We sell toys through our own web shop, mostly to parents of children from eight years up. They ask for one small radio-controlled craft that works in the garden, on the drive and on a pond. The product is a mini quadcopter with a rider figure, which flies and also travels over land and still water on a hover base.

It goes out by courier in a plain carton. Most returns of flying toys are for cracked guards, bent blades and tired batteries, so it must take rough handling, and a parent must be able to change the battery. Children will crash it, splash it and put it away damp. Blades must be guarded at the sides.

The set uses our present 2.4 GHz handset and USB charging lead. The lead ends in two flat blades at 2.5 mm pitch and charges a single 3.7 V cell. Both are bought separately and lie outside the cost aim.

| Need | Target or limit |
|---|---|
| Volume | 60,000 sets a year |
| Works cost | €11 a set at most |
| Craft as it flies | within 170 × 170 × 90 mm, 100 g at most |
| Craft on its hover base | within 220 × 220 × 110 mm |
| Lift on a fresh charge | at least 1.4 times the flying weight |
| Running time | 9 minutes a charge, at a mean draw of 16 W |
| Change between air and surface use | without tools; no push or pull over 5 N |
| Afloat without power | rotor blades at least 5 mm above still water |
| Toy safety | EN 71-1 and EN 62115 |

**Design reasoning**

**One set of rotors for air, land and water**

The flying mass governs everything, so I start there. A lift fan and a pusher in the hover base would each need a motor and a supply of current. The four rotors can do the surface work too: two blow a cushion under a hull, and two push and steer.

Should the hull stay on in flight? I estimate 86 g for the aircraft and 19 g for a foam hull. Together that is 105 g, over the 100 g limit. At 35 g of lift a rotor, the lift would be 140/105 = 1.33 times the weight, also short. So the hull lifts off, and the aircraft is pressed into it for land and water. I carry 86 g in the flight sums.

For the thrust to point forward, the rear rotors must tilt. A servo would do it from the handset, but it adds mass, cost and one more thing to get wet. The child already has the craft in hand to dock it, so the rear pair is swung up by hand through 85°. The €11 aim settles this.

**Rotor size and motors**

Each rotor lifts 21.5 g in hover. With a 55 mm propeller I expect 22,000 rpm and 0.9 mN m. A 7 × 20 mm brushed coreless motor is rated at 1.0 mN m and peaks at 1.6; flat out at 28,000 rpm the propeller asks 1.5.

The size limit would allow about 65 mm. For equal lift, torque grows with diameter: 0.9 × 65/55 = 1.06 mN m, above the rating. At 45 mm the ideal hover power rises by 55/45, or 22%, and running time goes. So 55 mm it is, pressed straight on the 1 mm shaft. Gears or brushless motors with their controllers would cost more. The motor's own bushes carry the rotor.

16 W for 0.15 h is 2.4 Wh. A 700 mAh pouch cell holds 2.59 Wh, but with a tenth of the charge kept back 16 W lasts only 2.59 × 0.9/16 = 0.146 h, or 8.7 minutes, and steady hover at 4.5 A 0.63/4.5 h = 8.4 minutes. For 9 minutes of hover the cell must hold 4.5 × 0.15/0.9 = 0.75 Ah with nothing to spare. So I take 800 mAh, or 2.96 Wh, in a pouch 10 mm thick that weighs about 16 g.

The guard rings are 66 mm across, with a wall of about 1.1 mm at the foot and a rolled lip. The throat radius is 30.85 mm, 3.35 mm more than the propeller's. Each ring carries its motor pod on three spokes. The thick one has a 1.3 mm groove underneath for the motor leads, where pairs of nibs hold them.

**The tilting rear pair**

Two separately hinged rings would need two detents and could stand unequal. I make both rear rings one moulding, joined by a box-shaped bridge. The hinge axis crosses both rotor axes, so rotor thrust has no lever about the hinge, and the detent holds only weight and knocks.

The 6.4 mm journals turn under a hood with a 6.6 mm bore on the front frame, and a cap screwed on from below closes the bearing. A sprung acetal plunger in the cap has a roof of 15° slopes, and a cam on the shaft snaps over its ridge. The stainless spring gives about 4.25 N/mm × 3.7 mm = 15.7 N. At either stop the cam tip stands 3.38 mm beside the axis and 3.69 mm below it, so the torque is 15.7 × 3.38 + 4.2 × 3.69 = 69 N mm, pressing the rings onto their stops. The peak on the way over is near 72 N mm, or 2.2 N at the 33 mm rim before friction. With friction I expect about 3.3 N.

The rear motor leads leave the shaft on the hinge axis, so the swing twists them and does not pull them. A gate on the deck then grips each pair.

**A hull that floats and grips**

A thermoformed hull is the obvious alternative. Its plan is about 274 cm², so two skins of 0.6 mm ABS would weigh 274 × 2 × 0.06 × 1.05 = 35 g, and it would fill if punctured. Closed-cell polypropylene foam at 30 g a litre is lighter, floats when cut, and holds the aircraft by its own spring. I mould it from beads, with two foam fins glued in.

The front rings sit in two wells that open into a 158 cm² cushion. Carrying 105 g takes 1.03 N / 0.0158 m² = 65 Pa. Flat out, a rotor loads its disc with 0.343 N / 0.00238 m² = 144 Pa in free air, so there is pressure in hand for leakage. The cushion recess is 2 mm deep and the pocket that feeds it 7 mm, because both flood when the craft floats.

**Mouldings, battery and wiring**

At 60,000 sets a year, injection moulds pay for the plastic pieces. Canopy, lower cover and battery case are ABS, which is tough enough for thin walls and can be cemented or welded. Both frames are nylon 12, which bends far without cracking; nothing has to be cemented to them. The frames are drawn along the rotor axes, so rings, spokes, pods and deck come out together without joints to crack. Canopy and cover walls are 0.95 mm to save mass. Propellers are polypropylene, which bends where a stiffer plastic would chip. The rider is hollow in body and helmet, with cemented limbs and a mirror finish.

The battery slides into the belly and clicks in by two pinch latches, so a parent can change it. Its case leaves 0.5 mm beside the cell and 1.25 mm above it for tape and swelling. The protection board is potted against water, and the lid is welded on.

One 0.8 mm board sits level under the canopy. The motors plug into it, so any of them can be replaced. Each motor draws 2.25 A flat out and firmware holds it to 2.4 A; the plugs are good for 2.5 A, which is a thin margin; their heating at 2.4 A under the canopy must be measured before release.

**Building and mending it**

Motors go into their pods from below, and snap-on cups close them and serve as feet. The rear frame comes up level into the hood and is swung upright. Then the cap goes on with spring and plunger standing loose in its pot, and its two screws draw the spring together. Board, plugs and power button follow, then the canopy with console and rider, and the lower cover. The propellers are pressed on, and the battery goes in last. Eleven equal 1.7 × 6 mm screws hold hinge cap, board, console and shells, and they come out again for repair.

**Against the brief**

- Volume: met in the choice of process; the plastic pieces and the hull are moulded.
- Cost: not costed; parts, moulds and assembly must be priced against the €11 first. Brushed direct drive, the hand tilt, one-piece frames and a single screw size serve it.
- Flying size: met, 149 mm wide, 144 mm long and 78 mm high with level rings.
- Flying mass: met by estimate, 86 g.
- Size on the hull: met, about 197 × 197 × 97 mm over fins and helmet.
- Lift: 140/86 = 1.63 by estimate, good to about a tenth; to be tested.
- Running time: not shown yet. With a tenth of the charge kept back, 16 W lasts 2.96 × 0.9/16 = 0.167 h, or 10 minutes. Steady hover at 4.5 A lasts 0.72/4.5 h = 9.6 minutes; that is only 7% over the need, before the cell's losses under load and with age. Timed flights with new and worn cells must confirm the draw; if they fall short, the cell must grow.
- Supply and charging lead: one 3.7 V cell and contacts at 2.5 mm pitch agree with the brief; the lead's blade size and polarity must still be checked against the socket. The handset link, travel on the hover base and courier drops are to be tested.
- Changeover force: about 3.3 N at the ring by estimate. That, the push into the foam and the pull out of it are to be tested; above 5 N, the spring or the foam's 0.5 mm grip must be eased.
- Afloat: I estimate 8 mm under the rear blades; to be tested.
- EN 71-1 and EN 62115: to be tested. The rings surround the blade tips, but the blades are open from above and, between the spokes, from below, and nearer the hub they stand about 1 mm over the lip. The brief asks for guards at the sides, and small toy quadcopters commonly fly with open rings, so I add no grilles, which would cost lift and mass. A printed label under the battery tells users to keep fingers, hair and faces away. It shows on the belly with the battery clicked in, but the hull hides it while the craft is docked; the leaflet and the web shop repeat it. The tests must show that a touched blade doesn't cut; if it does, grilles or softer blades are needed.

These weak spots all stay open. Afloat, the water stands only about 2 mm below the troughs of the rear rings, so this is a craft for still water. If the troughs get wet in the float test, the hull must ride higher. The motors are not sealed and must be dried after use. Children won't do that, so the need to be put away damp is missed. A rustproof make has to be found, priced and tried in damp storage; it may cost more. The flight board needs a coating that spares its contacts and the barometer's port; the model has none yet. I expect a rear spoke to yield at about 20 N on one foot, and thicker spokes would cost mass. A fall from 0.5 m brings 0.42 J, which 20 N takes up only over 21 mm. Thickening can't bridge that, because a thicker spoke bends less before it yields. That is why both frames are nylon 12 and not ABS: a spoke may yield, but it should bend and not crack. Yet 21 mm is most of its 25 mm span, and a bent spoke leaves its rotor askew. Feet or pod mounts that give have to be worked out; they aren't in the model yet. Nylon 12 is little more than half as stiff, so drops, fits and vibration in flight are to be tested. The handset's stop acts through firmware; only pulling the battery isolates the motors. So a separate watchdog on the board resets the controller when its pulses stop for 0.1 s. The controller's pins then let go, resistors pull the gates of all four motors low, and the board switches off.

The model that follows still has ordinary motors. I hold back its release until rustproof ones, the board's coating and feet or pod mounts that give are proved, and the tests named above are passed.

design.py (build123d, millimetres) builds the pieces and their assembly, and ends with product, the parts list, where each made piece names the folder of its shop programs. Its other words: bodies: what moves as one, the first standing still; joins: how the copies of a body hold; joints: a tree, each at 0 in the pose drawn; holds_by: the pair that keeps a setting, or hand, or load; stops: copies that meet at the end of a range; followers: pushed along until they touch; springs: their two ends; cables: drawn only; order: each copy with the way it comes from, and how far; show: about six seconds of the product at work; beside: lies by the product; in_place: wound, tied or threaded where it sits; yearly: how many are made in a year; spec: the ratings, loads, sizes and flows of such a product; turn: leaves its place by turning; drives: what moves each axis; balances: it walks, flies, swims or balances. Part 1 of 2:

FILE: design.py
import functools
import math
from bisect import bisect
from itertools import accumulate, pairwise

from build123d import *

# Aircraft sizes: x to its left, y toward the tail, z from the top of the front rings; y = 0 on the front rotors.

WALL, SHELL, DRAFT, SHUT_OFF = 1, 0.95, 1, 3

# Rotors and hinge
FRONT_X, REAR_X = 39.5, 41.5
HINGE_Y, HINGE_Z, TILT = 78, -4.5, 85
FRONT_SPOKE, REAR_SPOKE = 143, 184  # directions of the thick spokes of the left ducts

# Guard ring, spokes and motor pod
RING_R, RING_H, RING_FOOT_R, THROAT_R, THROAT_Z, LIP_R = 33, 9, 32.1, 30.85, -6, 0.9
THIN_SPOKES, PAD_ARC, PAD_DEPTH = (120, 240), 14, 0.6
SPOKE_Z, SPOKE_W, SPOKE_H, GROOVE_W = -13.5, 3, 2.9, 1.3
SPOKE_BLEND = [(4.8, 1.25), (7.5, 1.05), (11, 1), (18, 1), (25, 1), (28.5, 1.08), (31.4, 1.4)]  # radius, swell: the thin spokes blend into pod and ring
FRONT_ARM = [(4.8, -7.6, -15.2, 3.5), (11, -7.3, -15, 3.5), (18, -6.6, -14.6, 3.5), (25, -5.4, -12, 3.7), (31.4, -3.6, -9.7, 4.7)]  # radius, top, bottom, width
REAR_ARM = [(4.8, -10.6, -15.2, 3.5), (11, -9.8, -14.8, 3.5), (18, -8.4, -13.6, 3.5), (25, -6.4, -12.2, 3.7), (31.4, -3.6, -11, 4.7)]
GROOVE_ROOF, NIB_AT, NIB = 1.6, (9, 18, 27), 0.15  # pairs of nibs grip the twisted leads in their groove
POD_R, POD_TOP, POD_JOINT, POD_BORE_R, POD_EYE_D = 5.7, -5, -17, 4.5, 4.4
HOOK_ANGLES, HOOK_W, HOOK_T, HOOK_R, BARB, CATCH_Z = (60, 180, 300), 2.2, 1, 5.6, 0.5, -12.3
BARB_Z = CATCH_Z + 0.1  # the hooks click in before the cup seats
CUP_FOOT, CUP_FOOT_R, CUP_BORE_R, CUP_SLOT_W, CUP_SLOT_TOP = -29.3, 5.3, 4.45, 2.4, -19  # the rear cups are as long as the front ones
CUP_SLOTS = (180, 240)
CUP_RIBS, MOTOR_PLAY = (90, 210, 330), 0.1  # they centre the motor's end and back it while its propeller is pressed on
COLLAR_D, SEAT_D, SEAT_TOP, SEAT_FOOT, POD_RIBS = 7.1, 6.9, -10.4, -15.2, (95, 215, 335)  # the closed collar only centres the 7 mm can; three ribs grip it where the pod is slit
MOTOR_D, MOTOR_L, MOTOR_TOP, SHAFT_D, SHAFT_TOP = 7, 20, -6.2, 1, -0.2  # size 720 coreless motor

# Propeller: flat out on a charged cell it takes 1.5 mN m at 28,000 rpm and lifts 35 g; in hover it lifts 21 g with 0.9 mN m at 22,000 rpm
PROP_Z, BLADE_T, HUB_D, HUB_STEM_D, HUB_FOOT, HUB_TOP = -0.6, 0.75, 5.2, 3.8, -4, 2.8
PROP_PITCH, ROOT_ANGLE, CAMBER = 26, 24, 0.06
BLADE = [(1.5, 3), (5, 4.4), (9, 6.6), (13, 7.8), (17, 7.9), (21, 7), (24.5, 5.5), (26.5, 3.8), (27.5, 2)]  # radius, chord
BLADE = [(r, chord, min(ROOT_ANGLE, math.degrees(math.atan(PROP_PITCH / (2 * math.pi * r))))) for r, chord in BLADE]
HUB_FLATS = SHAFT_D - 0.08  # the six flats of the bore are crushed by the 1 mm shaft
PROP_LEFT, PROP_RIGHT = 38, 45

# Front frame
DECK_Z, DECK_T, SWEEP_R, TIP_R = HINGE_Z, 1.2, 34, 3
DECK = [(9, -3), (40.5, 30), (40.5, 42.5), (35, 47), (12, HINGE_Y + 3.5)]
DECK_WINDOWS = [(0, 37, 4.6, 26), (7.7, 40, 5.2, 24), (13, 39.2, 14, 7)]  # x, y, width, length, on both sides
KEEL_X, KEEL_Y, KEEL_PLAY = 3.65, 21.5, 0.3  # two ribs under the deck, on which the battery stops
TAIL_RIB_Y, TAIL_RIB_W, TAIL_RIB_TOP, TAIL_RIB_END = 57.9, 1.6, -2.5, 64.6  # they carry the hinge, above and below the deck
TAIL_TIE_Y, TAIL_GUSSET_Y = 60.2, 63.5
CHANNEL_TOP, GATE_Y, GATE_X, GATE_SLOT = 0, 64.2, 1.5, 1.1  # the rear leads lie between the ribs, away from the screws, and a gate grips each pair
LEAD_WINDOW = (12.2, 25.2, 3.6, 5.2)  # a motor plug passes it
SKIRTS = [(121, 45, 0.8), (94, 28, 2.2)]  # first angle, arc, depth below the ring

# Screws: thread-forming 1.7 x 6
SCREW_D, SCREW_L, PILOT_D, CLEAR_D, BOSS_D, HEAD_ROOM_D = 1.7, 6, 1.42, 2, 3.6, 3.8
COVER_SCREWS = [(s * 17, y) for y in (32.5, 46) for s in (1, -1)]
BOARD_SCREWS, BOARD_RESTS = [(0, 13.4), (0, 53.5)], [(12, 31.5), (12, 50)]
TAIL_SCREWS, CAP_SCREWS, SEAT_SCREW = [(6.7, 66), (-6.7, 66)], [(5, 70.6), (-5, 70.6)], (0, 33)
SPIGOT_HOLES = (3.9, 3.9, 4.2, 4.2)  # the canopy's bosses pass through the deck; the front pair locates

# Hinge: the journals turn between a hood on the front frame and a cap that is screwed on from below
JOURNAL_R, SADDLE_R, HOOD_R, HOOD_X, COLLAR_X = 3.2, 3.3, 5.2, 7.5, 7.7
HINGE_COLLAR_R, COLLAR_RELIEF = JOURNAL_R + 1, 0.6  # the deck is cut back round the collars, so that only hood and cap set their end play
LEAD_X, TIE_Y = 4.5, 0.7  # the leads leave the journals on the axis, where the shaft is cut back to a tie, so that the swing twists them and does not pull them
CAP, CAP_T, CAP_PEG, CAP_PEG_D, POT_WALL = [(4.2, 65), (4.2, 68.2), (HOOD_X, 68.4), (HOOD_X, HINGE_Y - 2)], 1.6, (0, 66.8), 1.8, 1.15
# Detent: the cam's tip lies on a slope of the plunger's ridge at both stops, so the spring presses the rings against them with 68 N mm
CAM_R, CAM_TIP_R, CAM_W, RIDGE_SLOPE = 5, 0.8, 3.4, 15
PLUNGER_W, PLUNGER_L, PLUNGER_CORNER, PLUNGER_FLOOR, PLUNGER_H, PLUNGER_PLAY, PLUNGER_TRAVEL = 8, 8.8, 2.5, 2.2, 9.2, 0.1, 2.3
SPRING_D, SPRING_WIRE, SPRING_FITTED, SPRING_FREE, SPRING_COILS = 6, 0.8, 9.8, 13.5, 6
RIDGE_Z = HINGE_Z - (CAM_R * math.cos(math.radians(TILT / 2 + RIDGE_SLOPE)) + CAM_TIP_R) / math.cos(math.radians(RIDGE_SLOPE))
SPRING_Z = RIDGE_Z - PLUNGER_FLOOR - SPRING_FITTED
# Stops
LUG_X, LUG_W, LUG_REACH = 13.5, 2.4, 21  # in flight a lug on each rear ring lies up against the deck
BUFFER_W, BUFFER_REACH, BUFFER_Y = 2.4, (10.7, 12.7), HINGE_Y + 0.3  # raised, a buffer on the bridge lies against a rib on the canopy's tail
BRIDGE_FRONT, BRIDGE_PLATE, BRIDGE_END, BRIDGE_DEPTH, BRIDGE_TOP, BRIDGE_WALL = -5.4, 6, 13, 6.6, -0.1, 1.4
BRIDGE = [(-11.2, BRIDGE_FRONT), (11.2, BRIDGE_FRONT), (13.8, BRIDGE_END), (-13.8, BRIDGE_END)]
BRIDGE_GUSSET = (140, 50, 3)  # first angle, arc, depth below the ring

# Canopy: side outline (y, z), hollow flanks, and cones that follow the four ducts
LEDGE_Z = 11.5
TAIL_Y = HINGE_Y + 0.2
HOOD = [(-3, DECK_Z), (-2.7, -0.5), (-1.1, 6), (9.8, 18.2)]
HORNS = [(13.6, 18.7), (16.6, 21.4), (19.6, 21.2)]
DASH = [(13.7, 17.5)]
TAIL = [(25, LEDGE_Z), (66, LEDGE_Z), (67.3, 18.6), (69.5, 21.2), (74, 21), (TAIL_Y, 0.6), (TAIL_Y + 0.03, DECK_Z)]
FLANK_X, FLANK_Z, FLANK_R, STEP_X, NOTCH_X = 31.6, 22, 22, 23.4, 7.8
CANOPY_FRONT_R, CANOPY_FRONT_LEAN, CANOPY_REAR_LEAN, CANOPY_EDGE_R = 33.3, 3.8, 3, 0.9
BUTTON = [(0, -0.8), (5, 8.9), (-5, 8.9)]
BUTTON_Y, BUTTON_PROUD, BUTTON_TRAVEL, BUTTON_PLAY = 6.3, 0.8, 0.3, 0.3
FLANGE_TOP, FLANGE_FOOT = -1.95, -3.5  # below the hood's face
GUIDE_X, GUIDE_D, GUIDE_TOP, GUIDE_PLAY = 4.2, 1.7, 6.5, 0.1  # two pins on the deck keep the button upright and square

# Console with tank and seat: at each y the half section from foot to crown, as (x, z)
TANK = [(18.8, [(7, 10), (6.6, 20), (6, 24.4), (3.5, 26.7)]), (25.7, [(7.6, 10), (7.3, 18.5), (6.4, 23.2), (3.5, 26.3)]),
        (28, [(13.4, 10), (11.2, 17.2), (6.6, 22.3), (3.5, 25.6)]), (40, [(13.6, 10), (9.6, 13.4), (5.8, 18.4), (3, 20.4)]),
        (48, [(10, 10), (8.2, 12.8), (6, 14), (3, 14.3)]), (61, [(7.8, 10), (7.2, 12.8), (5.8, 14), (3, 14.3)]),
        (68, [(6.8, 10), (6.4, 14.5), (5.4, 17), (3, 17.6)])]
INSTRUMENTS = [(10, [(3.6, 13.7), (7.2, 16), (7.2, 20)]), (24.6, [(3.3, 14.2), (6.6, 16.2), (6.6, 20)]), (27, [(2.8, 15.6), (5.6, 17), (5.6, 20)])]  # z, half plan
CONSOLE_WALL, BAR_Y, BAR_Z, BAR_D, BAR_X = 1.15, 17.2, 24.3, 3.2, 15.2
PANEL = [(10.8, 26.2), (16.5, 26.8), (18.9, 28), (18.9, 31.6), (17, 33.4), (17, 44.4), (10.8, 44.4)]
LOUVRE_ANGLES, LOUVRE_Y, LOUVRE_L = (33, 36.5, 40, 43.5), 38, 8.6
TENON_Y, TENON_W, TENON_L = 55.6, 4.6, 5.6

# Rider
PELVIS, SPINE_LEAN, PAD_X = (57.5, 19.8), 33, 7.4
TORSO = [(-5.4, -5.6, 5.4, -6.9, 6.9), (1.5, -5.9, 6.4, -7.2, 7.2), (8, -6, 5.2, -6.9, 6.9), (15, -6.4, 5.4, -7.2, 7.2), (21, -6.2, 5.4, -7.3, 7.3), (28, -5, 4.2, -7.1, 7.1)]  # along the spine, back, belly, sides
HEAD, HEAD_NOD, HELMET_R, CHIN_Z, CHIN_R = (30.2, 40.8), 16, 7.4, -10, 4.2
VISOR_TOP, VISOR_FOOT, VISOR_BACK = -2.9, -7.6, -1.4
ARM = [(15.6, 9.2, 14.8, 24.4, 28), (18.5, 8.9, 15.1, 24.6, 28.7), (21.5, 9.3, 14.9, 24.2, 28.2), (24, 10.3, 14.7, 24, 27.8), (28, 10.1, 15.5, 23.6, 28.4),
       (32.5, 9.4, 15.4, 23.8, 29.6), (36, 6.6, 13.4, 26.2, 34), (43.5, 3.4, 11, 28, 35.2)]  # y, inner, outer, under, over
CUFF = [(22.6, 9.4, 15.2, 23.8, 28.2), (25, 9.8, 15.2, 23.7, 28.2)]
ELBOW_GUARD = [(28.8, 9.6, 15.9, 23.3, 28.9), (31.6, 9.2, 15.8, 23.4, 29.6)]
FINGER_GAPS, HELMET_RIB_X, HELMET_VENT = (10.5, 11.9, 13.3), 3.7, (-0.6, 0.9, 1.3)  # vent in the crest: y, width, length
SHOULDER, HIP, KEY_L, KEY_W = (39.7, 31.2), (56.5, 20.5), 5.2, 2.8  # an oblong key locates and clocks each limb
DOWELS, DOWEL_D, DOWEL_L = [(30.2, 40.8), (TENON_Y, 13.2)], 1.5, 1.3  # in helmet and tenon, between the halves
LEG_JOINTS = {"hip": (8, 56.5, 20.4), "knee": (13, 40, 18), "ankle": (17, 51, 9.6)}
THIGH = [(-3.2, -3.2, 3.2, -2.7, 2.7), (4, -3.5, 3.6, -2.9, 2.9), (12, -4.1, 4.4, -3, 3), (21.5, -4.1, 4.4, -3, 3)]
SHIN = [(-1, -2.6, 2.6, -2.2, 2.2), (5, -2.9, 3.2, -2.5, 2.5), (11, -2.5, 2.6, -2.15, 2.15), (15.5, -2.3, 2.3, -2, 2)]
KNEE_GUARD, BOOT_TOP = [(0.6, -3.7, 3.7, -3.1, 3.1), (3.6, -3.8, 3.9, -3.2, 3.2)], [(9.4, -3, 3.1, -2.55, 2.55), (11.8, -2.85, 2.9, -2.45, 2.45)]
BOOT, BOOT_ANGLE = [(-3.4, -2.9, 2.9, -2.6, 2.6), (2, -3.2, 3.2, -2.8, 2.8), (8.4, -2.4, 2.4, -2.3, 2.3)], 242

# Lower cover and battery except for the cover's walls
BELLY_Z, COVER_R, COVER_LEAN, CHIN_ROUND, COVER_EDGE_R = -22.1, 32.6, 6, 12, 1.6
DRAINS = [(x, 38.5, 2.6, length) for x, length in ((22.6, 12), (26.6, 9), (30.6, 6))]  # x, y, width, length
COVER = [(9, -2.6), (40, 30), (40, 42.5), (34.5, 47), (20, 56)]
CELL_W, CELL_L, CELL_H, CELL_Y = 20, 40, 10, 23.3  # 102040 pouch cell
CELL_PLAY, CELL_SWELL = 0.5, 1.25  # on each side, for the pouch's seams; above, for its tape and a tenth of swelling
PACK_WALL, PACK_FLOOR, DIRECTOR = 1.15, BELLY_Z + SHELL, 0.3  # the lid is drawn standing on its energy director, which melts down in the weld
PACK_RIM = PACK_FLOOR + CELL_H + CELL_SWELL
LID_Z = PACK_RIM + DIRECTOR
PACK_TOP = LID_Z + SHELL
KEEL_Z = PACK_TOP + KEEL_PLAY
PACK_X, PACK_SHOULDER, PACK_END = CELL_W / 2 + CELL_PLAY + PACK_WALL, CELL_Y - CELL_PLAY - PACK_WALL, CELL_Y + CELL_L + CELL_PLAY + PACK_WALL
PACK = [(6.9, 15.4), (6.9, 19.2), (10, PACK_SHOULDER), (PACK_X, PACK_SHOULDER), (PACK_X, PACK_END - 1.9), (PACK_X - 0.85, PACK_END)]  # the rear rings swing past its bevelled corners
LATCH_Y, LATCH_ROOT_W, LATCH_X, LATCH_T, LATCH_PLAY = 39.2, 8.2, 14.35, 1.6, 0.2
LATCH_BARB, LATCH_BARB_W, TAB_FOOT, TAB_LIP = 0.85, 3, BELLY_Z - 4.2, 1
HEADER_Y, HEADER_PITCH, BATTERY_SOCKET = 18.3, 2.5, (6.4, 3)
LIP_GAP = BATTERY_SOCKET[0] + 0.8  # the lid's lip leaves out the socket, so that the lid can sink in the weld

# Flight board
BOARD_Z, BOARD_T = -2.5, 0.8
BOARD_TOP = BOARD_Z + BOARD_T
BOARD = [(4.2, 1), (4.2, 9), (10.5, 21.5), (10.5, 28.5), (13.8, 29.5), (13.8, 53), (10.5, 57.4)]
SOCKETS = {"FL": (7.2, 24.6, 90), "FR": (-7.2, 24.6, -90), "RL": (7, 53.8, 180), "RR": (-7, 53.8, 180)}  # x, y, turn
SOCKET_PITCH, SOCKET_H, SOCKET_MOUTH, SWITCH_BODY, SWITCH_H = 1.2, 1.55, -2.5, 3, 3.8
BAROMETER, ANTENNA, PAD_W, PAD_T = (9.6, 40), (-12.4, 36), 5, 3
LEAD_D = 0.6  # AWG 28

# Hover hull, in the aircraft's sizes when docked: z and half plan of each level
HULL = [(-48, [(12, -58), (38, -45), (61, -25), (71, 4), (71, 45), (69, 81), (61, 101)]),
        (-43, [(14, -72), (42, -54), (66, -30), (75, 2), (75.5, 45), (73, 82), (63, 101.5)]),
        (-39, [(16, -79), (45, -59), (70, -32), (79, 1), (79, 45), (76, 82), (64, 102)]),
        (-33, [(16.5, -87), (46.5, -63), (72, -33), (81, 0), (81, 45), (78, 83), (65, 104)]),
        (-24, [(17, -92), (47.5, -64), (73, -33.5), (82, 0), (82, 45), (79, 84), (66, 105)]),
        (-21, [(16.8, -86), (47, -61), (72, -32.5), (81, 0), (81, 45), (78, 83), (65, 104)]),
        (-13, [(16, -60), (43, -46), (65, -27), (73, 1), (73, 45), (70, 80), (60, 97)])]
CHINE_Z = HULL[4][0]
BOW = [(-92, 16.5, 15.5, -23), (-68, 26, 21.5, -13), (-36, 37, 30.5, 1), (-19, 36, 24, 5.5), (-12, 34, 22, 3)]  # y, foot and top half width, top
WING = [(-31, [(60, 34), (90, 36), (90, 62), (60, 66)]), (CHINE_Z, [(40, 32), (96, 35), (96, 66), (40, 70)]), (-11, [(41, 32.6), (88, 35.4), (88, 65.5), (41, 68)]), (0, [(43, 33.2), (75, 35.3), (76, 63), (43, 62)])]
WING_ARCH = [(30, 91.5, -6.5), (72, 106, 7.5)]  # y, outer side, crown: the wing's top rises from an arched front face
COLLAR_R, COLLAR_TOP, FOAM_DRAFT, FOAM_GRIP = 39, -2, 2, 0.5
VENT_ANGLES, VENT_W, VENT_FOOT = (-16, -10.5, -5, 0.5), 1.8, -12
# The pockets underneath are shallow, so that afloat the water stays below the troughs, and 8 mm below the rear blades
CUSHION, CUSHION_Z = [(40, -29), (58, -19), (66, 1), (66, 45), (64, 80), (57, 96)], -46  # centred under the docked craft's weight
PLENUM, PLENUM_Z, WELL_FOOT_R = [(40, -14), (48, 14), (30, 36)], -41, 22  # spreads the air of both wells over the cushion
BOW_POCKET, BOW_POCKET_Z = [(11, -64), (22, -48), (20, -41)], -20
FIN, FIN_T, FIN_ROOT, FIN_LEAN, FIN_AT = [(-11, 0), (10, 0), (16, 17), (14, 21), (5, 21), (-9, 10)], 6, 4.5, 28, (86.5, 53, -13)

FLOOR = RING_R * math.sin(math.radians(TILT)) - HINGE_Z + (HINGE_Z + LIP_R) * math.cos(math.radians(TILT))
HULL_X, HULL_FLOOR = -285, -HULL[0][0]


def tan(degrees):
    return math.tan(math.radians(degrees))


def polar(r, degrees):
    return r * math.cos(math.radians(degrees)), r * math.sin(math.radians(degrees))


def both_sides(half):
    return [*half, *((-x, y) for x, y in reversed(half))]


def rectangle(x, y, w, l):
    return [(x - w / 2, y - l / 2), (x + w / 2, y - l / 2), (x + w / 2, y + l / 2), (x - w / 2, y + l / 2)]


def inset(points, by):
    """The polygon with every side moved inward."""
    area = sum(a[0] * b[1] - a[1] * b[0] for a, b in zip(points, points[1:] + points[:1]))
    moved = []
    for before, here, after in zip(points[-1:] + points[:-1], points, points[1:] + points[:1]):
        u, v = (Vector(here) - Vector(before)).normalized(), (Vector(after) - Vector(here)).normalized()
        step = Vector(-u.Y - v.Y, u.X + v.X) * (math.copysign(1, area) * by / (1 + u.dot(v)))
        moved.append((here[0] + step.X, here[1] + step.Y))
    return moved


def outline(points, level, plane=Plane.XY, corner=0):
    wire = Wire.make_polygon([(u, v, level) for u, v in points])
    return plane * (Face(wire).fillet_2d(corner, wire.vertices()).outer_wire() if corner else wire)


def tapered(points, z0, z1, draft=DRAFT, corner=0, plane=Plane.XY):
    """A prism that has the outline at z0 and narrows toward z1 by the draft."""
    lean = abs(z1 - z0) * tan(draft)
    if not draft:
        return Solid.extrude(Face(outline(points, z0, plane, corner)), plane.z_dir * (z1 - z0))
    return Solid.make_loft([outline(points, z0, plane, corner), outline(inset(points, lean), z1, plane, corner)], ruled=True)


def across(points, half, draft=0):
    """A side outline (y, z), drawn out to both sides."""
    return tapered(points, -half, half, draft, plane=Plane.YZ)


def pin(at, d, z0, z1, draft=0.5):
    """An upright round of diameter d at z0 that narrows toward z1."""
    base = Plane((*at, z0), z_dir=(0, 0, z1 - z0))
    high = abs(z1 - z0)
    return Solid.make_cone(d / 2, d / 2 - high * tan(draft), high, base) if draft else Solid.make_cylinder(d / 2, high, base)


def pilot(at, mouth, floor):
    """The hole in which a screw forms its thread."""
    return pin(at, PILOT_D, mouth, floor, 0.55)


def rod(r, x0, x1, y, z):
    return Solid.make_cylinder(r, x1 - x0, Plane((x0, y, z), x_dir=(0, 0, -1), z_dir=(1, 0, 0)))


def turned(points):
    """A half section (r, z), turned about z."""
    return Solid.revolve(Face(Wire.make_polygon([(r, 0, z) for r, z in points])), 360, Axis.Z)


def pair(shape):
    return [shape, shape.mirror(Plane.YZ)]


def around(shape, angles):
    return [shape.rotate(Axis.Z, a) for a in angles]


def section(x, y0, y1, z0, z1, side):
    """The full oval across X at x, or only its upper half."""
    y, half, mid, edges, power = (y0 + y1) / 2, (y1 - y0) / 2, (z0 + z1) / 2, [], 2.2
    for high in (z1 - mid, z0 - mid):
        lean = min(tan(2) * abs(high), 0.6 * half)
        turns = [k * math.pi / 100 for k in range(101)]
        rise = [abs(math.sin(t)) ** (2 / power) if 0 < k < 100 else 0 for k, t in enumerate(turns)]
        fine = [Vector(x, y + (half - lean * r) * math.copysign(abs(math.cos(t)) ** (2 / power), math.cos(t)), mid + high * r) for t, r in zip(turns, rise)]
        run = [0, *accumulate((b - a).length for a, b in zip(fine, fine[1:]))]
        spots = [(bisect(run, s := run[-1] * k / 8) - 1, s) for k in range(1, 8)]
        points = [fine[0], *(fine[i] + (fine[i + 1] - fine[i]) * ((s - run[i]) / (run[i + 1] - run[i])) for i, s in spots), fine[-1]]
        ways = [Vector(0, -lean, way * high).normalized() * (run[-1] / 8) for way in (1, -1)]
        edges.append(Edge.make_spline(points, ways, parameters=list(range(9)), scale=False))
    return Wire([edges[0], Edge.make_line((x, y0, mid), (x, y1, mid))] if side else edges)


def domed(rows, start, end, count=22):
    """Rows (x, y0, y1, z0, z1) with both ends domed, at even steps on curves that never overshoot."""
    for way, depth in ((1, start), (-1, end)):
        (x, y0, y1, z0, z1), *rest = rows[::way]
        y, z = (y0 + y1) / 2, (z0 + z1) / 2
        dome = [(x + way * depth * (1 - math.sqrt(1 - f * f)), y + (y0 - y) * f, y + (y1 - y) * f, z + (z0 - z) * f, z + (z1 - z) * f) for f in (0.15, 0.3, 0.5, 0.7, 0.85, 0.95, 1)]
        rows = (dome + rest)[::way]
    steps = [math.hypot(b[0] - a[0], max(abs(v - u) for u, v in zip(a[1:], b[1:]))) for a, b in zip(rows, rows[1:])]
    rates = [[(v - u) / h for u, v in zip(a, b)] for a, b, h in zip(rows, rows[1:], steps)]
    slopes = [rates[0], *([2 * p * q / (p + q) if p * q > 0 else 0 for p, q in zip(a, b)] for a, b in zip(rates, rates[1:])), rates[-1]]
    out = []
    for i in range(count):
        s, k = i * sum(steps) / (count - 1), 0
        while k < len(steps) - 1 and s > steps[k]:
            s, k = s - steps[k], k + 1
        t, h = s / steps[k], steps[k]
        out.append([(1 + 2 * t) * (1 - t) ** 2 * a + t * (1 - t) ** 2 * h * p + t * t * (3 - 2 * t) * b + t * t * (t - 1) * h * q for a, b, p, q in zip(rows[k], rows[k + 1], slopes[k], slopes[k + 1])])
    return out


def sculpted(rows, start, end, at=Plane.XY, side=0):
    return Solid.make_loft([at * section(*row, side) for row in domed(rows, start, end)])


# ---------------------------------------------------------------- ducts
def spoke_z(r):
    """Height of the spokes' middle line, which is also the parting line."""
    return SPOKE_Z + (THROAT_Z - SPOKE_Z) * (max(r - POD_R, 0) / (THROAT_R - POD_R)) ** 2


def arm_groove(rows, grow=0.0):
    """The way for the motor leads under the thick spoke, from the pod's bore out through the ring."""
    roof = [(r, (min(top, DECK_Z - DECK_T + 0.8) if rows is FRONT_ARM else top) - GROOVE_ROOF + grow) for r, top, *_ in rows]
    end, half = RING_R + 0.5 if rows is FRONT_ARM else roof[-1][0] + 0.2, GROOVE_W / 2 + grow
    side = [(3.8, POD_JOINT - 1), (3.8, roof[0][1]), *roof[1:], (end, roof[-1][1]), (end, POD_JOINT - 1)]
    wall = [(0, half), *((r + along, half - NIB * (not along)) for r in NIB_AT for along in (-0.8, 0, 0.8)), (40, half)]
    return tapered(side, -2, 2, 0, plane=Plane.XZ) & tapered([*wall, *((x, -y) for x, y in reversed(wall))], -4, POD_JOINT - 2, -0.6)


def hook_room():
    """Where a hook of the motor cup enters the pod."""
    return Solid.make_loft([outline(rectangle(4.7, 0, 2.6, HOOK_W + 0.7), POD_JOINT - 0.5), outline(rectangle(4.5, 0, 2.2, HOOK_W + 0.3), CATCH_Z + 2.9)], ruled=True)


def barb_room():
    return tapered(rectangle(6.6, 0, 1.9, HOOK_W + 0.3), CATCH_Z, POD_TOP, -0.6)


def pod_window():
    return tapered(rectangle(4, 0, 1.8, 2.2), MOTOR_TOP - 1.1, POD_TOP + 1, -SHUT_OFF)


def skirt(first, arc, depth):
    """A stretch over which the ring's wall runs on below its foot."""
    inner, outer = THROAT_R + 0.06, RING_FOOT_R - 0.1
    side = [(inner, -RING_H), (outer, -RING_H), (outer - 0.03, -RING_H - depth), (inner + 0.03, -RING_H - depth)]
    return Solid.revolve(Face(outline(side, 0, Plane.XZ)), arc, Axis.Z).rotate(Axis.Z, first)


@functools.cache
def duct(front):
    """Guard ring, three spokes and the cap of the motor pod; the thick spoke lies along +x."""
    rows = FRONT_ARM if front else REAR_ARM
    with BuildPart() as part:
        with BuildSketch(Plane.XZ):
            with BuildLine():
                crest = polar(LIP_R, 155)
                crest = (RING_R - LIP_R + crest[0], crest[1] - LIP_R)
                Polyline((THROAT_R, THROAT_Z), (THROAT_R + 0.06, -RING_H), (RING_FOOT_R - 0.1, -RING_H), (RING_FOOT_R + 0.1, -3.4))
                TangentArc((RING_FOOT_R + 0.1, -3.4), (RING_R - 0.05, -1.6), tangent=(0.1, 1))
                Line((RING_R - 0.05, -1.6), (RING_R, -LIP_R))
                ThreePointArc((RING_R, -LIP_R), (RING_R - LIP_R, 0), crest)
                TangentArc((THROAT_R, THROAT_Z), crest, tangent=(0.03, 1))
            make_face()
        revolve(axis=Axis.Z)
        with BuildSketch(Plane.XZ):
            with BuildLine():
                Polyline((POD_R - 1.6, POD_TOP), (0, POD_TOP), (0, POD_JOINT), (POD_R - 0.1, POD_JOINT), (POD_R, SPOKE_Z), (POD_R - 0.15, POD_TOP - 1.8))
                RadiusArc((POD_R - 1.6, POD_TOP), (POD_R - 0.15, POD_TOP - 1.8), 2)
            make_face()
        revolve(axis=Axis.Z)
        thin = Solid.make_loft([section(r, -swell * SPOKE_W / 2, swell * SPOKE_W / 2, spoke_z(r) - SPOKE_H / 2, spoke_z(r) + SPOKE_H / 2, 0) for r, swell in SPOKE_BLEND])
        add([*around(thin, THIN_SPOKES), *(skirt(a - PAD_ARC / 2, PAD_ARC, PAD_DEPTH) for a in THIN_SPOKES)])
        add(Solid.make_loft([outline(both_sides([(w / 2 - 0.06, bottom), (w / 2 + 0.05, spoke_z(r)), (w / 2 - 0.08, top - 0.6), (w / 2 - 0.7, top)]), r, Plane.YZ) for r, top, bottom, w in rows]))
        latch_frame = tapered(rectangle(5.8, 0, 1.9, HOOK_W + 2.2), SPOKE_Z, CATCH_Z + 3.6) - tapered([(6.9, CATCH_Z), (5.9, CATCH_Z + 4.2), (8, CATCH_Z + 4.2)], -3, 3, 0, plane=Plane.XZ)
        add(around(latch_frame, HOOK_ANGLES))
        seat, collar = SEAT_D / 2, COLLAR_D / 2
        bore = turned([(0, POD_TOP + 1), (POD_EYE_D / 2, POD_TOP + 1), (POD_EYE_D / 2, MOTOR_TOP), (collar, MOTOR_TOP), (collar + 0.03, MOTOR_TOP - 2.5),
                       (POD_BORE_R - 0.15, MOTOR_TOP - 4.2), (POD_BORE_R, POD_JOINT - 1), (0, POD_JOINT - 1)])
        ribs = turned([(seat, SEAT_TOP), (collar + 0.08, MOTOR_TOP - 2.2), (POD_R, MOTOR_TOP - 2.2), (POD_R, POD_JOINT + 0.3), (POD_BORE_R + 0.3, POD_JOINT + 0.3), (seat, SEAT_FOOT)])
        add(bore.cut(*(ribs & strip for strip in around(tapered(rectangle(4, 0, 2, 1.3), MOTOR_TOP, POD_JOINT, 0.6), POD_RIBS))), mode=Mode.SUBTRACT)
        add([*around(hook_room(), HOOK_ANGLES), arm_groove(rows)], mode=Mode.SUBTRACT)
        add([*around(barb_room(), HOOK_ANGLES), *around(pod_window(), (0, 120, 240))], mode=Mode.SUBTRACT)
    return part.part.solid()


def lip_fill(at, foot=DECK_Z - 0.5):
    """Fills the ring under its lip where a plate joins it."""
    return Pos(*at) * turned([(RING_FOOT_R - 0.4, foot), (RING_R + 0.12, foot), (RING_R + 0.05, -1.2), (RING_FOOT_R - 0.3, -1.2)])


FRONT_DUCTS = [Pos(FRONT_X, 0) * Rot(0, 0, FRONT_SPOKE), Pos(-FRONT_X, 0) * Rot(0, 0, 180 - FRONT_SPOKE)]
REAR_DUCTS = [Pos(REAR_X, 0, -HINGE_Z) * Rot(0, 0, REAR_SPOKE), Pos(-REAR_X, 0, -HINGE_Z) * Rot(0, 0, 180 - REAR_SPOKE)]


def deck_space():
    return tapered(both_sides(DECK), DECK_Z - DECK_T, 6, -SHUT_OFF, TIP_R)


def about_hinge(r):
    return rod(r, -10, 10, HINGE_Y, HINGE_Z)


def journal_room(grow=0.0):
    """Under the hood; it is open below, with a lead-in."""
    r = SADDLE_R + grow
    side = [(HINGE_Y + y, HINGE_Z + z) for y, z in both_sides([(r, 0), (r + 0.02, 0.3 - DECK_T), (r + 0.6, -0.3 - DECK_T)])]
    return about_hinge(r).fuse(across(side, 10))


def lead_well():
    """Where the rear leads come up from the hinge axis; a plug passes it."""
    plan = [(2.4, HINGE_Y - 8.8), (2.4, HINGE_Y - 6), (LEAD_X - 0.3, HINGE_Y - 3.8), (LEAD_X - 0.3, HINGE_Y - 1.2)]
    return tapered(both_sides(plan), DECK_Z - DECK_T - 0.5, 3, -SHUT_OFF)


@functools.cache
def make_front_frame():
    under = DECK_Z - DECK_T
    with BuildPart() as part:
        add(deck_space())
        split(bisect_by=Plane.XY.offset(DECK_Z), keep=Keep.BOTTOM)
        add([lip_fill((s * FRONT_X, 0)) & deck_space() for s in (1, -1)])
        add([*pair(pin((FRONT_X, 0), 2 * RING_FOOT_R - 0.5, -9, 1, 0)), *pair(pin((REAR_X, HINGE_Y), 2 * SWEEP_R, -9, 1, 0))], mode=Mode.SUBTRACT)
        add(pair(block(2, 2 * (HINGE_COLLAR_R + COLLAR_RELIEF), under - 1, DECK_Z + 1, x=HOOD_X + 0.9, y=HINGE_Y)), mode=Mode.SUBTRACT)  # relief for the hinge's collars
        add([place * duct(True) for place in FRONT_DUCTS])
        add([half for row in SKIRTS for half in pair(Pos(FRONT_X, 0) * skirt(*row))])
        add([place * arm_groove(FRONT_ARM) for place in FRONT_DUCTS], mode=Mode.SUBTRACT)
        # hood of the hinge, with the ribs that carry it and the bosses of its cap
        add(about_hinge(HOOD_R) & tapered(rectangle(0, HINGE_Y, 2 * HOOD_X - 0.04, 14), under, 2, 0.6))
        (x, y), rib = CAP_SCREWS[0], KEEL_X - 0.1
        add([pin(at, BOSS_D + 0.1, DECK_Z - 0.1, CHANNEL_TOP + 0.4) for at in CAP_SCREWS])
        add(pair(tapered([(x - 1.3, y), (x + 1.3, y), (x + 1.3, HINGE_Y - 2), (x - 1.3, HINGE_Y - 2)], DECK_Z - 0.1, CHANNEL_TOP + 0.1, 0.6)))
        add(pair(tapered(rectangle(rib, (GATE_Y - 0.7 + y) / 2, TAIL_RIB_W - 0.1, y - GATE_Y + 0.7), DECK_Z - 0.1, CHANNEL_TOP, 0.6)))
        tail_rib = rectangle(rib, (TAIL_RIB_Y + TAIL_RIB_END) / 2, TAIL_RIB_W, TAIL_RIB_END - TAIL_RIB_Y)
        add([half for z in (TAIL_RIB_TOP, KEEL_Z) for half in pair(tapered(tail_rib, DECK_Z - 0.5, z, 0.5))])
        add(tapered(rectangle(0, TAIL_TIE_Y, 2 * KEEL_X, 1.2), DECK_Z - 0.5, KEEL_Z, 0.5))
        gusset = tapered([(KEEL_X, under + 0.2), (9.6, under + 0.2), (9.5, under - 0.8), (HOOD_X, KEEL_Z + 0.1), (KEEL_X, KEEL_Z + 0.1)], -80, -60, 0, plane=Plane.XZ)
        add(pair(gusset & tapered(rectangle(6, TAIL_GUSSET_Y, 8, 1.3), under + 0.3, KEEL_Z, 0.5)))
        add([journal_room(), lead_well(), *(pilot(at, under, CHANNEL_TOP - 0.5) for at in CAP_SCREWS), pin(CAP_PEG, CAP_PEG_D + 0.1, under, DECK_Z, 0)], mode=Mode.SUBTRACT)
        # gate that grips the rear leads
        slot = [(GATE_X + x, z) for x, z in both_sides([(GATE_SLOT / 2 - 0.02, DECK_Z + 1), (GATE_SLOT / 2 + 0.02, CHANNEL_TOP - 1), (GATE_SLOT / 2 + 0.6, CHANNEL_TOP)])]
        add(tapered(rectangle(0, GATE_Y, 2 * rib, 1.2), DECK_Z - 0.1, CHANNEL_TOP - 0.6, 0.6).cut(*pair(tapered(slot, -70, -60, 0, plane=Plane.XZ))))
        # guide pins of the power button
        guide = pin((GUIDE_X, BUTTON_Y), GUIDE_D, DECK_Z - 0.1, GUIDE_TOP)
        add(pair(guide.chamfer(0.3, None, guide.edges().group_by(Axis.Z)[-1])))
        # keel ribs, and the posts of the board, one of them under its switch
        add([pin(at, BOSS_D, DECK_Z - 0.5, z) for at in BOARD_SCREWS for z in (BOARD_Z, KEEL_Z)])
        add(pair(tapered(rectangle(KEEL_X - 0.1, (KEEL_Y + TAIL_RIB_Y + 1) / 2, 1.25, TAIL_RIB_Y + 1 - KEEL_Y), under + 0.2, KEEL_Z, 0.5)))
        add([pin((0, BUTTON_Y), 2.2, DECK_Z - 0.1, BOARD_Z), *(pin((s * x, y), 1.8, DECK_Z - 0.1, BOARD_Z) for x, y in BOARD_RESTS for s in (1, -1))])
        add([pilot(at, BOARD_Z, KEEL_Z - 0.1) for at in BOARD_SCREWS], mode=Mode.SUBTRACT)
        add([pin(at, d, under - 1, DECK_Z + 1, 0) for at, d in [*zip(COVER_SCREWS, SPIGOT_HOLES), *((at, CLEAR_D + 0.2) for at in TAIL_SCREWS)]], mode=Mode.SUBTRACT)
        with BuildSketch(Plane.XY.offset(under)):
            for x, y, w, l in [*DECK_WINDOWS, LEAD_WINDOW, (0, HEADER_Y, 7, 3.8)]:
                with Locations(*{(x, y), (-x, y)}):
                    RectangleRounded(w, l, 1)
        extrude(amount=DECK_T, mode=Mode.SUBTRACT)
    return part.part


def bridge_space():
    """Over the bridge that ties the rear rings; sizes from the hinge axis."""
    return tapered(BRIDGE, BRIDGE_TOP, 8, -SHUT_OFF)


def shaft_grooves(grow=0.0):
    """From the thick spoke up to the axis, and along it through the journal."""
    r, top, *_ = REAR_ARM[-1]
    x, y = polar(r - 0.2, REAR_SPOKE)
    x, half, low = REAR_X + x, GROOVE_W / 2 + 0.1 + grow, -BRIDGE_DEPTH - 2
    plan = [(LEAD_X - 0.3, -0.1 - half), (x, y - half), (x, y + half), (LEAD_X - 0.3, -0.1 + half)]
    side = [(0, low), (0, 0.45 + grow), (HOOD_X, 0.45 + grow), (x + 1, top - GROOVE_ROOF - HINGE_Z - 0.3 + grow), (x + 1, low)]
    return pair(tapered(plan, 1, low, -0.6) & tapered(side, -6, 6, 0, plane=Plane.XZ))


CAM_TIP = polar(CAM_R, -90 - TILT / 2)


def cam_lobe():
    """One rounded tip between two flanks that fall away from the plunger at both stops; sizes from the hinge axis."""
    tip, roots, touch = Vector(CAM_TIP), (Vector(TIE_Y + 0.3, 1.8), Vector(TIE_Y + 0.3, -2.7)), []
    for root, hand in zip(roots, (1, -1)):
        reach = root - tip
        touch.append(tip + Vector(polar(CAM_TIP_R, math.degrees(math.atan2(reach.Y, reach.X) + hand * math.acos(CAM_TIP_R / reach.length)))))
    with BuildPart() as part:
        with BuildSketch(Plane.YZ):
            with BuildLine():
                Polyline(touch[0], *roots, touch[1])
                ThreePointArc(touch[1], tip * (1 + CAM_TIP_R / CAM_R), touch[0])
            make_face()
        extrude(amount=CAM_W / 2, both=True)
    return part.part.solid()


def lug_plan(grow=0.0):
    """From the wall of the left rear ring forward."""
    inner, outer = LUG_X - LUG_W / 2 - grow, LUG_X + LUG_W / 2 + grow
    root = [-math.sqrt((THROAT_R + 0.6) ** 2 - (REAR_X - x) ** 2) for x in (inner, outer)]
    return [(inner, -LUG_REACH - grow), (outer, -LUG_REACH - grow), (outer, root[1]), (inner, root[0])]


def lug_space():
    """Over the left lug."""
    return tapered(lug_plan(0.3), -DECK_T - 0.2, 8, -SHUT_OFF)


def rear_discs(r, z0, z1):
    return pair(pin((REAR_X, 0), 2 * r, z0, z1, DRAFT))


@functools.cache
def make_rear_frame():
    """Both rear ducts on their cross-shaft, level; the origin lies on the hinge axis."""
    foot = -BRIDGE_DEPTH - 1
    with BuildPart() as part:
        # the bridge is a box, open below, whose side walls follow the rings
        add(tapered(BRIDGE, BRIDGE_TOP, -BRIDGE_DEPTH))
        add(rear_discs(THROAT_R + 0.4, foot, 1), mode=Mode.SUBTRACT)
        for y0, y1, top in ((BRIDGE_FRONT - 1, BRIDGE_PLATE, 1), (BRIDGE_PLATE + BRIDGE_WALL, BRIDGE_END - BRIDGE_WALL, BRIDGE_TOP - 1.2)):
            add(tapered(rectangle(0, (y0 + y1) / 2, 30, y1 - y0), top, foot, -0.6).cut(*rear_discs(RING_R + 0.05, 2, foot - 1)), mode=Mode.SUBTRACT)
        add([Pos(0, 0, -HINGE_Z) * lip_fill((s * REAR_X, 0)) & bridge_space() for s in (1, -1)])
        add([place * duct(False) for place in REAR_DUCTS])
        run_out = across([(BRIDGE_END - 1, -4), (BRIDGE_END - 1, 0.1 - BRIDGE_DEPTH), (BRIDGE_END, 0.1 - BRIDGE_DEPTH), (BRIDGE_END + 6, -4)], 20)
        add(pair(Pos(REAR_X, 0, -HINGE_Z) * skirt(*BRIDGE_GUSSET) & run_out))  # gussets
        # cross-shaft with its collars and cam, and the cheeks that tie it to the bridge
        add([rod(JOURNAL_R, -COLLAR_X, COLLAR_X, 0, 0), *pair(rod(HINGE_COLLAR_R, COLLAR_X, COLLAR_X + 2, 0, 0))])
        add(across(rectangle(TIE_Y - 3, 0, 6, 10), LEAD_X), mode=Mode.SUBTRACT)
        add(cam_lobe())
        cheek = [(COLLAR_X + 0.1, 0.4), (COLLAR_X + 2, 0.4), (COLLAR_X + 2.4, BRIDGE_PLATE + 0.5), (COLLAR_X - 1.2, BRIDGE_PLATE + 0.5), (COLLAR_X + 0.1, BRIDGE_PLATE - 0.6)]
        add(pair(tapered(cheek, BRIDGE_TOP - 0.05, 0.05 - BRIDGE_DEPTH, 0.6)))
        # stops
        add([*pair(tapered(lug_plan(), -DECK_T, -RING_H - HINGE_Z)), *pair(Pos(0, 0, -HINGE_Z) * lip_fill((REAR_X, 0), DECK_Z - DECK_T - 0.5) & lug_space())])
        c, s = polar(1, TILT)
        side = [(BUFFER_REACH[0] - 1, -0.5), *((reach, (HINGE_Y - BUFFER_Y + reach * c) / s) for reach in BUFFER_REACH), (BUFFER_REACH[1] + 0.1, -0.5)]
        add(across(side, BUFFER_W / 2 + 0.5))
        # ways for the motor leads
        add([*shaft_grooves(), *(place * arm_groove(REAR_ARM) for place in REAR_DUCTS)], mode=Mode.SUBTRACT)
    return part.part


def cup_slots():
    top = [(4, -0.75), (4.7, -CUP_SLOT_W / 2), (7, -CUP_SLOT_W / 2), (7, CUP_SLOT_W / 2), (4.7, CUP_SLOT_W / 2), (4, 0.75)]
    foot = [(x - 0.55 * (x < 7), y + math.copysign(0.15, y)) for x, y in top]
    return around(Solid.make_loft([outline(top, CUP_SLOT_TOP), outline(foot, CUP_FOOT - 1)], ruled=True), CUP_SLOTS)


@functools.cache
def make_motor_cup():
    """Closes a pod from below, carries the motor and is a foot of the aircraft."""
    floor = CUP_FOOT + 1.2
    with BuildPart() as part:
        add(turned([(0, CUP_FOOT), (CUP_FOOT_R, CUP_FOOT), (HOOK_R, POD_JOINT), (0, POD_JOINT)]))
        fillet(part.edges().sort_by(Axis.Z)[0], 1.4)
        add(turned([(0, floor), (CUP_BORE_R - 0.7, floor), (CUP_BORE_R - 0.2, floor + 0.5), (CUP_BORE_R, POD_JOINT), (0, POD_JOINT)]), mode=Mode.SUBTRACT)
        end, can = MOTOR_TOP - MOTOR_L - MOTOR_PLAY, MOTOR_D / 2 + 0.02
        rib = [(2.5, floor - 0.1), (2.55, end), (can, end), (can + 0.03, end + 3), (CUP_BORE_R + 0.1, end + 4.5), (CUP_BORE_R + 0.1, floor - 0.1)]
        add(around(tapered(rib, -2, 2, 0, plane=Plane.XZ) & tapered(rectangle(3.5, 0, 4, 1.25), floor - 0.2, end + 5, 0.6), CUP_RIBS))
        tip = BARB_Z + 2.2
        side = [(CUP_BORE_R, POD_JOINT), (HOOK_R, POD_JOINT), (HOOK_R + 0.05, BARB_Z), (HOOK_R + BARB, BARB_Z), (HOOK_R + BARB - 0.02, BARB_Z + 0.6), (HOOK_R - 0.1, tip),
                (HOOK_R - HOOK_T + 0.09, tip), (HOOK_R - HOOK_T, POD_JOINT + 0.4)]
        hook = tapered(side, -2, 2, 0, plane=Plane.XZ) & tapered(rectangle(5, 0, 6, HOOK_W), POD_JOINT, tip + 1, 0.6)
        add(around(hook, HOOK_ANGLES))
        add(cup_slots(), mode=Mode.SUBTRACT)
    return part.part


def blade_line(r, chord, pitch, u, off=0.0):
    """A point of the blade's section; u runs from the trailing edge (-1) to the leading edge (1)."""
    along, up = polar(1, pitch)
    rise = CAMBER * chord * (1 - u * u) + off
    return Vector(r, u * chord / 2 * along - rise * up, PROP_Z + u * chord / 2 * up + rise * along)


@functools.cache
def make_propeller_b():
    """Turns anticlockwise, seen from above."""
    wires = []
    for row in BLADE:
        upper, lower = [[blade_line(*row, u, s * BLADE_T / 2 * (1 - 0.45 * u ** 4)) for u in (-1, -0.6, 0, 0.6, 1)] for s in (1, -1)]
        wires.append(Wire([Edge.make_spline(upper), Edge.make_line(upper[-1], lower[-1]), Edge.make_spline(lower[::-1]), Edge.make_line(lower[0], upper[0])]))
    with BuildPart() as part:
        with BuildSketch(Plane.XZ):
            with BuildLine():
                Polyline((0, HUB_TOP), (0, HUB_FOOT), (HUB_STEM_D / 2, HUB_FOOT), (HUB_STEM_D / 2 + 0.2, -2.6), (HUB_D / 2 - 0.03, -1.9), (HUB_D / 2, PROP_Z), (HUB_D / 2 - 0.03, 0.6))
                TangentArc((0, HUB_TOP), (HUB_D / 2 - 0.03, 0.6), tangent=(1, 0))
            make_face()
        revolve(axis=Axis.Z)
        add(around(Solid.make_loft(wires), (0, 180)))
        with BuildSketch(Plane.XY.offset(HUB_FOOT)):
            RegularPolygon(HUB_FLATS / 2, 6, major_radius=False)
        extrude(amount=SHAFT_TOP - HUB_FOOT, mode=Mode.SUBTRACT)
        add(pin((0, 0), SHAFT_D + 0.6, HUB_FOOT, HUB_FOOT + 0.5, 45), mode=Mode.SUBTRACT)
    return part.part


def mirrored(shape):
    with BuildPart() as part:
        add(shape)
        mirror(about=Plane.YZ, mode=Mode.REPLACE)
    return part.part


@functools.cache
def make_propeller_a():
    """Turns clockwise."""
    return mirrored(make_propeller_b())


# ---------------------------------------------------------------- canopy, button, console
def flanks(r):
    return pair(Solid.make_cylinder(r, 100, Plane((FLANK_X, -10, FLANK_Z), x_dir=(1, 0, 0), z_dir=(0, 1, 0))))


def canopy_body(side, wall=0.0):
    """The canopy as a solid, or with wall the room inside it."""
    side = [(y, z - 3 * bool(wall) * (z == DECK_Z)) for y, z in side] if wall else side
    with BuildPart() as part:
        add(across(inset(side, wall), 30))
        plan = [(3.6, -3.2), (7, -1.6), (STEP_X, 10), (STEP_X, 90)]
        add(tapered(inset(both_sides(plan), wall), DECK_Z - 3, 25, 1.5), mode=Mode.INTERSECT)
        add(flanks(FLANK_R + wall), mode=Mode.SUBTRACT)
        for at, r, lean in (((FRONT_X, 0), CANOPY_FRONT_R, CANOPY_FRONT_LEAN), ((REAR_X, HINGE_Y), SWEEP_R, CANOPY_REAR_LEAN)):
            add(pair(pin(at, 2 * (r + wall - 4 * tan(lean)), DECK_Z - 4, 25, -lean)), mode=Mode.SUBTRACT)
        add(pair(tapered([(3.8 - wall, 22.6 - wall), (11 - wall, 13.4 - wall), (14, 24)], -85, -60, 0, plane=Plane.XZ)), mode=Mode.SUBTRACT)
    return part.part.solid()


def button_plan(grow):
    return tapered(inset(BUTTON, -grow), 2, 22, 0, corner=0.8 + grow)


def hood_z(y):
    (y0, z0), (y1, z1) = HOOD[-2:]
    return z0 + (z1 - z0) * (y - y0) / (y1 - y0)


def under_hood(lift):
    """All that lies under the hood's face, raised by lift."""
    return across([(-4, hood_z(-4) + lift), (12, hood_z(12) + lift), (12, -8), (-4, -8)], 8)

def button_rim(grow, lift):
    """The button's outline on the slope of the hood."""
    return max((button_plan(grow) & under_hood(lift)).faces(), key=lambda face: face.normal_at().Z).outer_wire()


@functools.cache
def canopy_skin():
    with BuildPart() as part:
        add(canopy_body(HOOD + HORNS + TAIL))
        fillet(part.edges().filter_by_position(Axis.Z, DECK_Z + 0.1, 30), CANOPY_EDGE_R)
        flat = TAIL[0][0] + CANOPY_EDGE_R  # the console's bed is flat right into its corner
        add(across([*DASH, TAIL[0], (flat, LEDGE_Z), (flat, 30), (DASH[0][0] - 0.4, 30)], 12) & tapered(rectangle(0, 20, 2 * NOTCH_X, 30), LEDGE_Z - 1, 31, -DRAFT), mode=Mode.SUBTRACT)
    return part.part.solid()


def hood_room():
    """The canopy's tail lies over the hood of the hinge."""
    return about_hinge(HOOD_R + 0.1)


@functools.cache
def make_canopy():
    room = canopy_body(HOOD + DASH + TAIL, SHELL)
    inside = canopy_body(HOOD + DASH + TAIL, WALL / 2)
    with BuildPart() as part:
        add(canopy_skin())
        high = HINGE_Z + BUFFER_REACH[1] + 0.5
        add(across([(HINGE_Y - 4, DECK_Z), (BUFFER_Y, DECK_Z), (BUFFER_Y, high), (HINGE_Y - 4, high + 4)], 2) & tapered(rectangle(0, HINGE_Y, BUFFER_W + 0.2, 10), DECK_Z, 20, 0.5))  # stop of the raised rings
        add(room, mode=Mode.SUBTRACT)
        # screw bosses, and the rib that backs the stop
        bosses = [*((at, DECK_Z - DECK_T) for at in COVER_SCREWS), *((at, DECK_Z) for at in TAIL_SCREWS)]
        add([pin(at, BOSS_D, foot, 15, -0.5) & inside for at, foot in bosses])
        rib = [(HINGE_Y - 2.6, 0), (HINGE_Y, 0), (HINGE_Y, 22), (HINGE_Y - 12, 22), (HINGE_Y - 12, LEDGE_Z - 1.5)]
        add(across(rib, 2) & tapered(rectangle(0, 70, WALL, 30), -1, 23, -0.5) & inside)
        add(hood_room(), mode=Mode.SUBTRACT)
        add([pilot(at, foot, foot + SCREW_L) for at, foot in bosses], mode=Mode.SUBTRACT)
        add(button_plan(BUTTON_PLAY), mode=Mode.SUBTRACT)
        with BuildSketch(Plane.XY.offset(LEDGE_Z)):  # under the seat
            with Locations(SEAT_SCREW):
                Circle(CLEAR_D / 2)
            with Locations((0, 42.5)):
                RectangleRounded(13, 11, 2)
            with Locations((0, TENON_Y)):
                Rectangle(TENON_W + 0.4, TENON_L + 0.4)
        extrude(amount=-1.5, mode=Mode.SUBTRACT)
    return part.part


@functools.cache
def make_power_button():
    """A three-cornered cap, captive in the hood. Its stem slides on the two guide pins, and ends flat on the switch's plunger."""
    foot, gap, web = BOARD_TOP + SWITCH_H, GUIDE_D + 2 * GUIDE_PLAY - 0.1, GUIDE_X - GUIDE_D / 2 - GUIDE_PLAY + 0.05
    with BuildPart() as part:
        add(Solid.make_loft([button_rim(0, FLANGE_FOOT - 0.4), button_rim(0, 0.2), button_rim(-0.4, BUTTON_PROUD)], ruled=True))
        add(button_plan(0.9) & under_hood(FLANGE_TOP) & block(2 * GUIDE_X + 0.3, 10, 0, 22, y=BUTTON_Y + 1))  # flange that keeps it in
        add(under_hood(FLANGE_FOOT), mode=Mode.SUBTRACT)
        add(tapered(rectangle(0, BUTTON_Y, 2 * GUIDE_X + 0.1, gap + 1.8), foot, 18, -0.5) & under_hood(FLANGE_TOP - 0.1))
        ways = [rectangle(web + 1, BUTTON_Y, 2, gap), rectangle(web / 2 - 0.2, BUTTON_Y, web - 1.4, gap)]
        add([half for way in ways for half in pair(tapered(way, foot, 18, 0.5) & under_hood(FLANGE_FOOT))], mode=Mode.SUBTRACT)
    return part.part


def tank_body(wall=0.0):
    rows = [(y + wall * (0 < k < 3), inset(both_sides([(half[0][0], half[0][1] - 2 * bool(wall)), *((x, z - 0.4 * wall) for x, z in half[1:])]), wall)) for k, (y, half) in enumerate(TANK)]
    return Solid.make_loft([outline(points, -y, Plane.XZ) for y, points in rows], ruled=True)


def instrument_body(wall=0.0):
    rows = [(z - wall * (z != INSTRUMENTS[1][0]), inset(both_sides(half), wall)) for z, half in INSTRUMENTS]
    return Solid.make_loft([outline(points, z) for z, points in rows], ruled=True)


def saddle_bed():
    """The top of the canopy that the console lies on."""
    with BuildPart() as part:
        (back, _), (y, z) = TAIL[1:3]
        side = [(-10, DASH[0][1]), *DASH, TAIL[0], (back - 1, LEDGE_Z), (back + 0.15, LEDGE_Z + 1), (y - 0.05, z), (y + 0.6, 22), (89, 22), (89, -10), (-10, -10)]
        add(across(side, FLANK_X))
        add(flanks(FLANK_R - 0.05), mode=Mode.SUBTRACT)
    return part.part.solid()


@functools.cache
def make_console():
    """Instruments, handlebar, tank, seat and both ribbed side panels."""
    with BuildPart() as part:
        add([tank_body(), instrument_body()])
        for outer, plan, top, corner in ((FLANK_R - 1.1, PANEL, 12.6, 1.2), (FLANK_R - 2, rectangle(16, 44.2, 3.8, 1.7), 11, 0.5)):
            add(pair(tapered(plan, 2, top, corner=corner) - flanks(outer)[0]))
        for angle in LOUVRE_ANGLES:
            dx, dz = polar(FLANK_R - 0.95, angle)
            add(pair(Solid.make_cylinder(0.45, LOUVRE_L, Plane((FLANK_X - dx, LOUVRE_Y - LOUVRE_L / 2, FLANK_Z - dz), z_dir=(0, 1, 0)))))
        bar = rod(BAR_D / 2, -BAR_X, BAR_X, BAR_Y, BAR_Z)
        add(bar.fillet(0.6, bar.edges().filter_by(GeomType.CIRCLE)))
        add(Solid.make_loft([outline(rectangle(0, BAR_Y, 2 * NOTCH_X - 0.6, BAR_D + 0.3), BAR_Z), outline(rectangle(0, BAR_Y, 2 * NOTCH_X - 0.85, BAR_D + 1.7), 12)], ruled=True))
        add([tank_body(CONSOLE_WALL) & tapered(rectangle(0, 40, 40, 49.6), 5, 30), instrument_body(CONSOLE_WALL)], mode=Mode.SUBTRACT)
        add(pin(SEAT_SCREW, BOSS_D, LEDGE_Z - 1, 25, -0.5) & tank_body(WALL / 2))
        add(saddle_bed(), mode=Mode.SUBTRACT)
        add([pilot(SEAT_SCREW, LEDGE_Z, LEDGE_Z + SCREW_L + 1), tapered(rectangle(0, TENON_Y, TENON_W + 0.1, TENON_L + 0.1), LEDGE_Z, 16, 0)], mode=Mode.SUBTRACT)
    return part.part


# ---------------------------------------------------------------- rider
SPINE = Plane((0, *PELVIS), x_dir=(0, *polar(1, 180 - SPINE_LEAN)), z_dir=(1, 0, 0))
HEAD_AT = Pos(0, *HEAD) * Rot(HEAD_NOD, 0, 0)
ALONG_ARM = Plane((0, 0, 0), x_dir=(0, 1, 0), z_dir=(0, 0, 1))
SEAT_Z = TANK[4][1][-1][1]


def helmet_body(wall=0.0):
    r = HELMET_R - wall
    with BuildPart() as part:
        with BuildSketch(Plane.XZ):
            with BuildLine():
                RadiusArc((0, r), (r, 0), r)
                TangentArc((r, 0), (CHIN_R - 0.5 * wall, CHIN_Z + wall), tangent=(0, -1))
                Polyline((CHIN_R - 0.5 * wall, CHIN_Z + wall), (0, CHIN_Z + wall), (0, r))
            make_face()
        revolve(axis=Axis.Z)
    return part.part.solid().rotate(Axis.Z, 180)


def visor_window(gap=0.0):
    side = [(VISOR_BACK, VISOR_FOOT + 1), (VISOR_BACK, VISOR_TOP - 0.2), (-12, VISOR_TOP + 0.2), (-12, VISOR_FOOT - 0.8)]
    return across(inset(side, gap), 12)


def helmet_vent():
    y, width, length = HELMET_VENT
    return HEAD_AT * tapered(rectangle(y, HELMET_R + 0.5, length, 1.2), -0.1, width / 2, SHUT_OFF, plane=Plane.YZ)


def torso_body(wall=0.0):
    rows = [(x, y0 + wall, y1 - wall, z0 + 2.3 * wall, z1 - 2.3 * wall) for x, y0, y1, z0, z1 in TORSO]
    rows[0], rows[-1] = (rows[0][0] + wall, *rows[0][1:]), (rows[-1][0] - wall, *rows[-1][1:])
    return sculpted(rows, 5 - wall, 5.5 - wall, SPINE.offset(-0.4 * bool(wall)), side=1)


def pip(y, z, grow=0.0):
    """A shallow oblong key that locates a limb on the body and sets its angle."""
    return tapered(rectangle(y, z, KEY_L + 2 * grow, KEY_W + 2 * grow), PAD_X + 0.2, PAD_X - 1 - grow, 35, corner=0.4, plane=Plane.YZ)


def limb_root(at, d):
    """The body swells to a round flat for each limb."""
    return Solid.make_cone(d / 2, d / 2 + 0.7, 6, Plane((PAD_X, *at), z_dir=(-1, 0, 0)))


def beyond_pad():
    return Solid.make_box(30, 80, 60, Plane((PAD_X, 0, -10)))


def dowel(at, way, grow=0.0):
    return Solid.make_cone(DOWEL_D / 2 + grow, DOWEL_D / 2 - 0.15 + grow, DOWEL_L + 3 * grow, Plane((0, *at), z_dir=(way, 0, 0)))
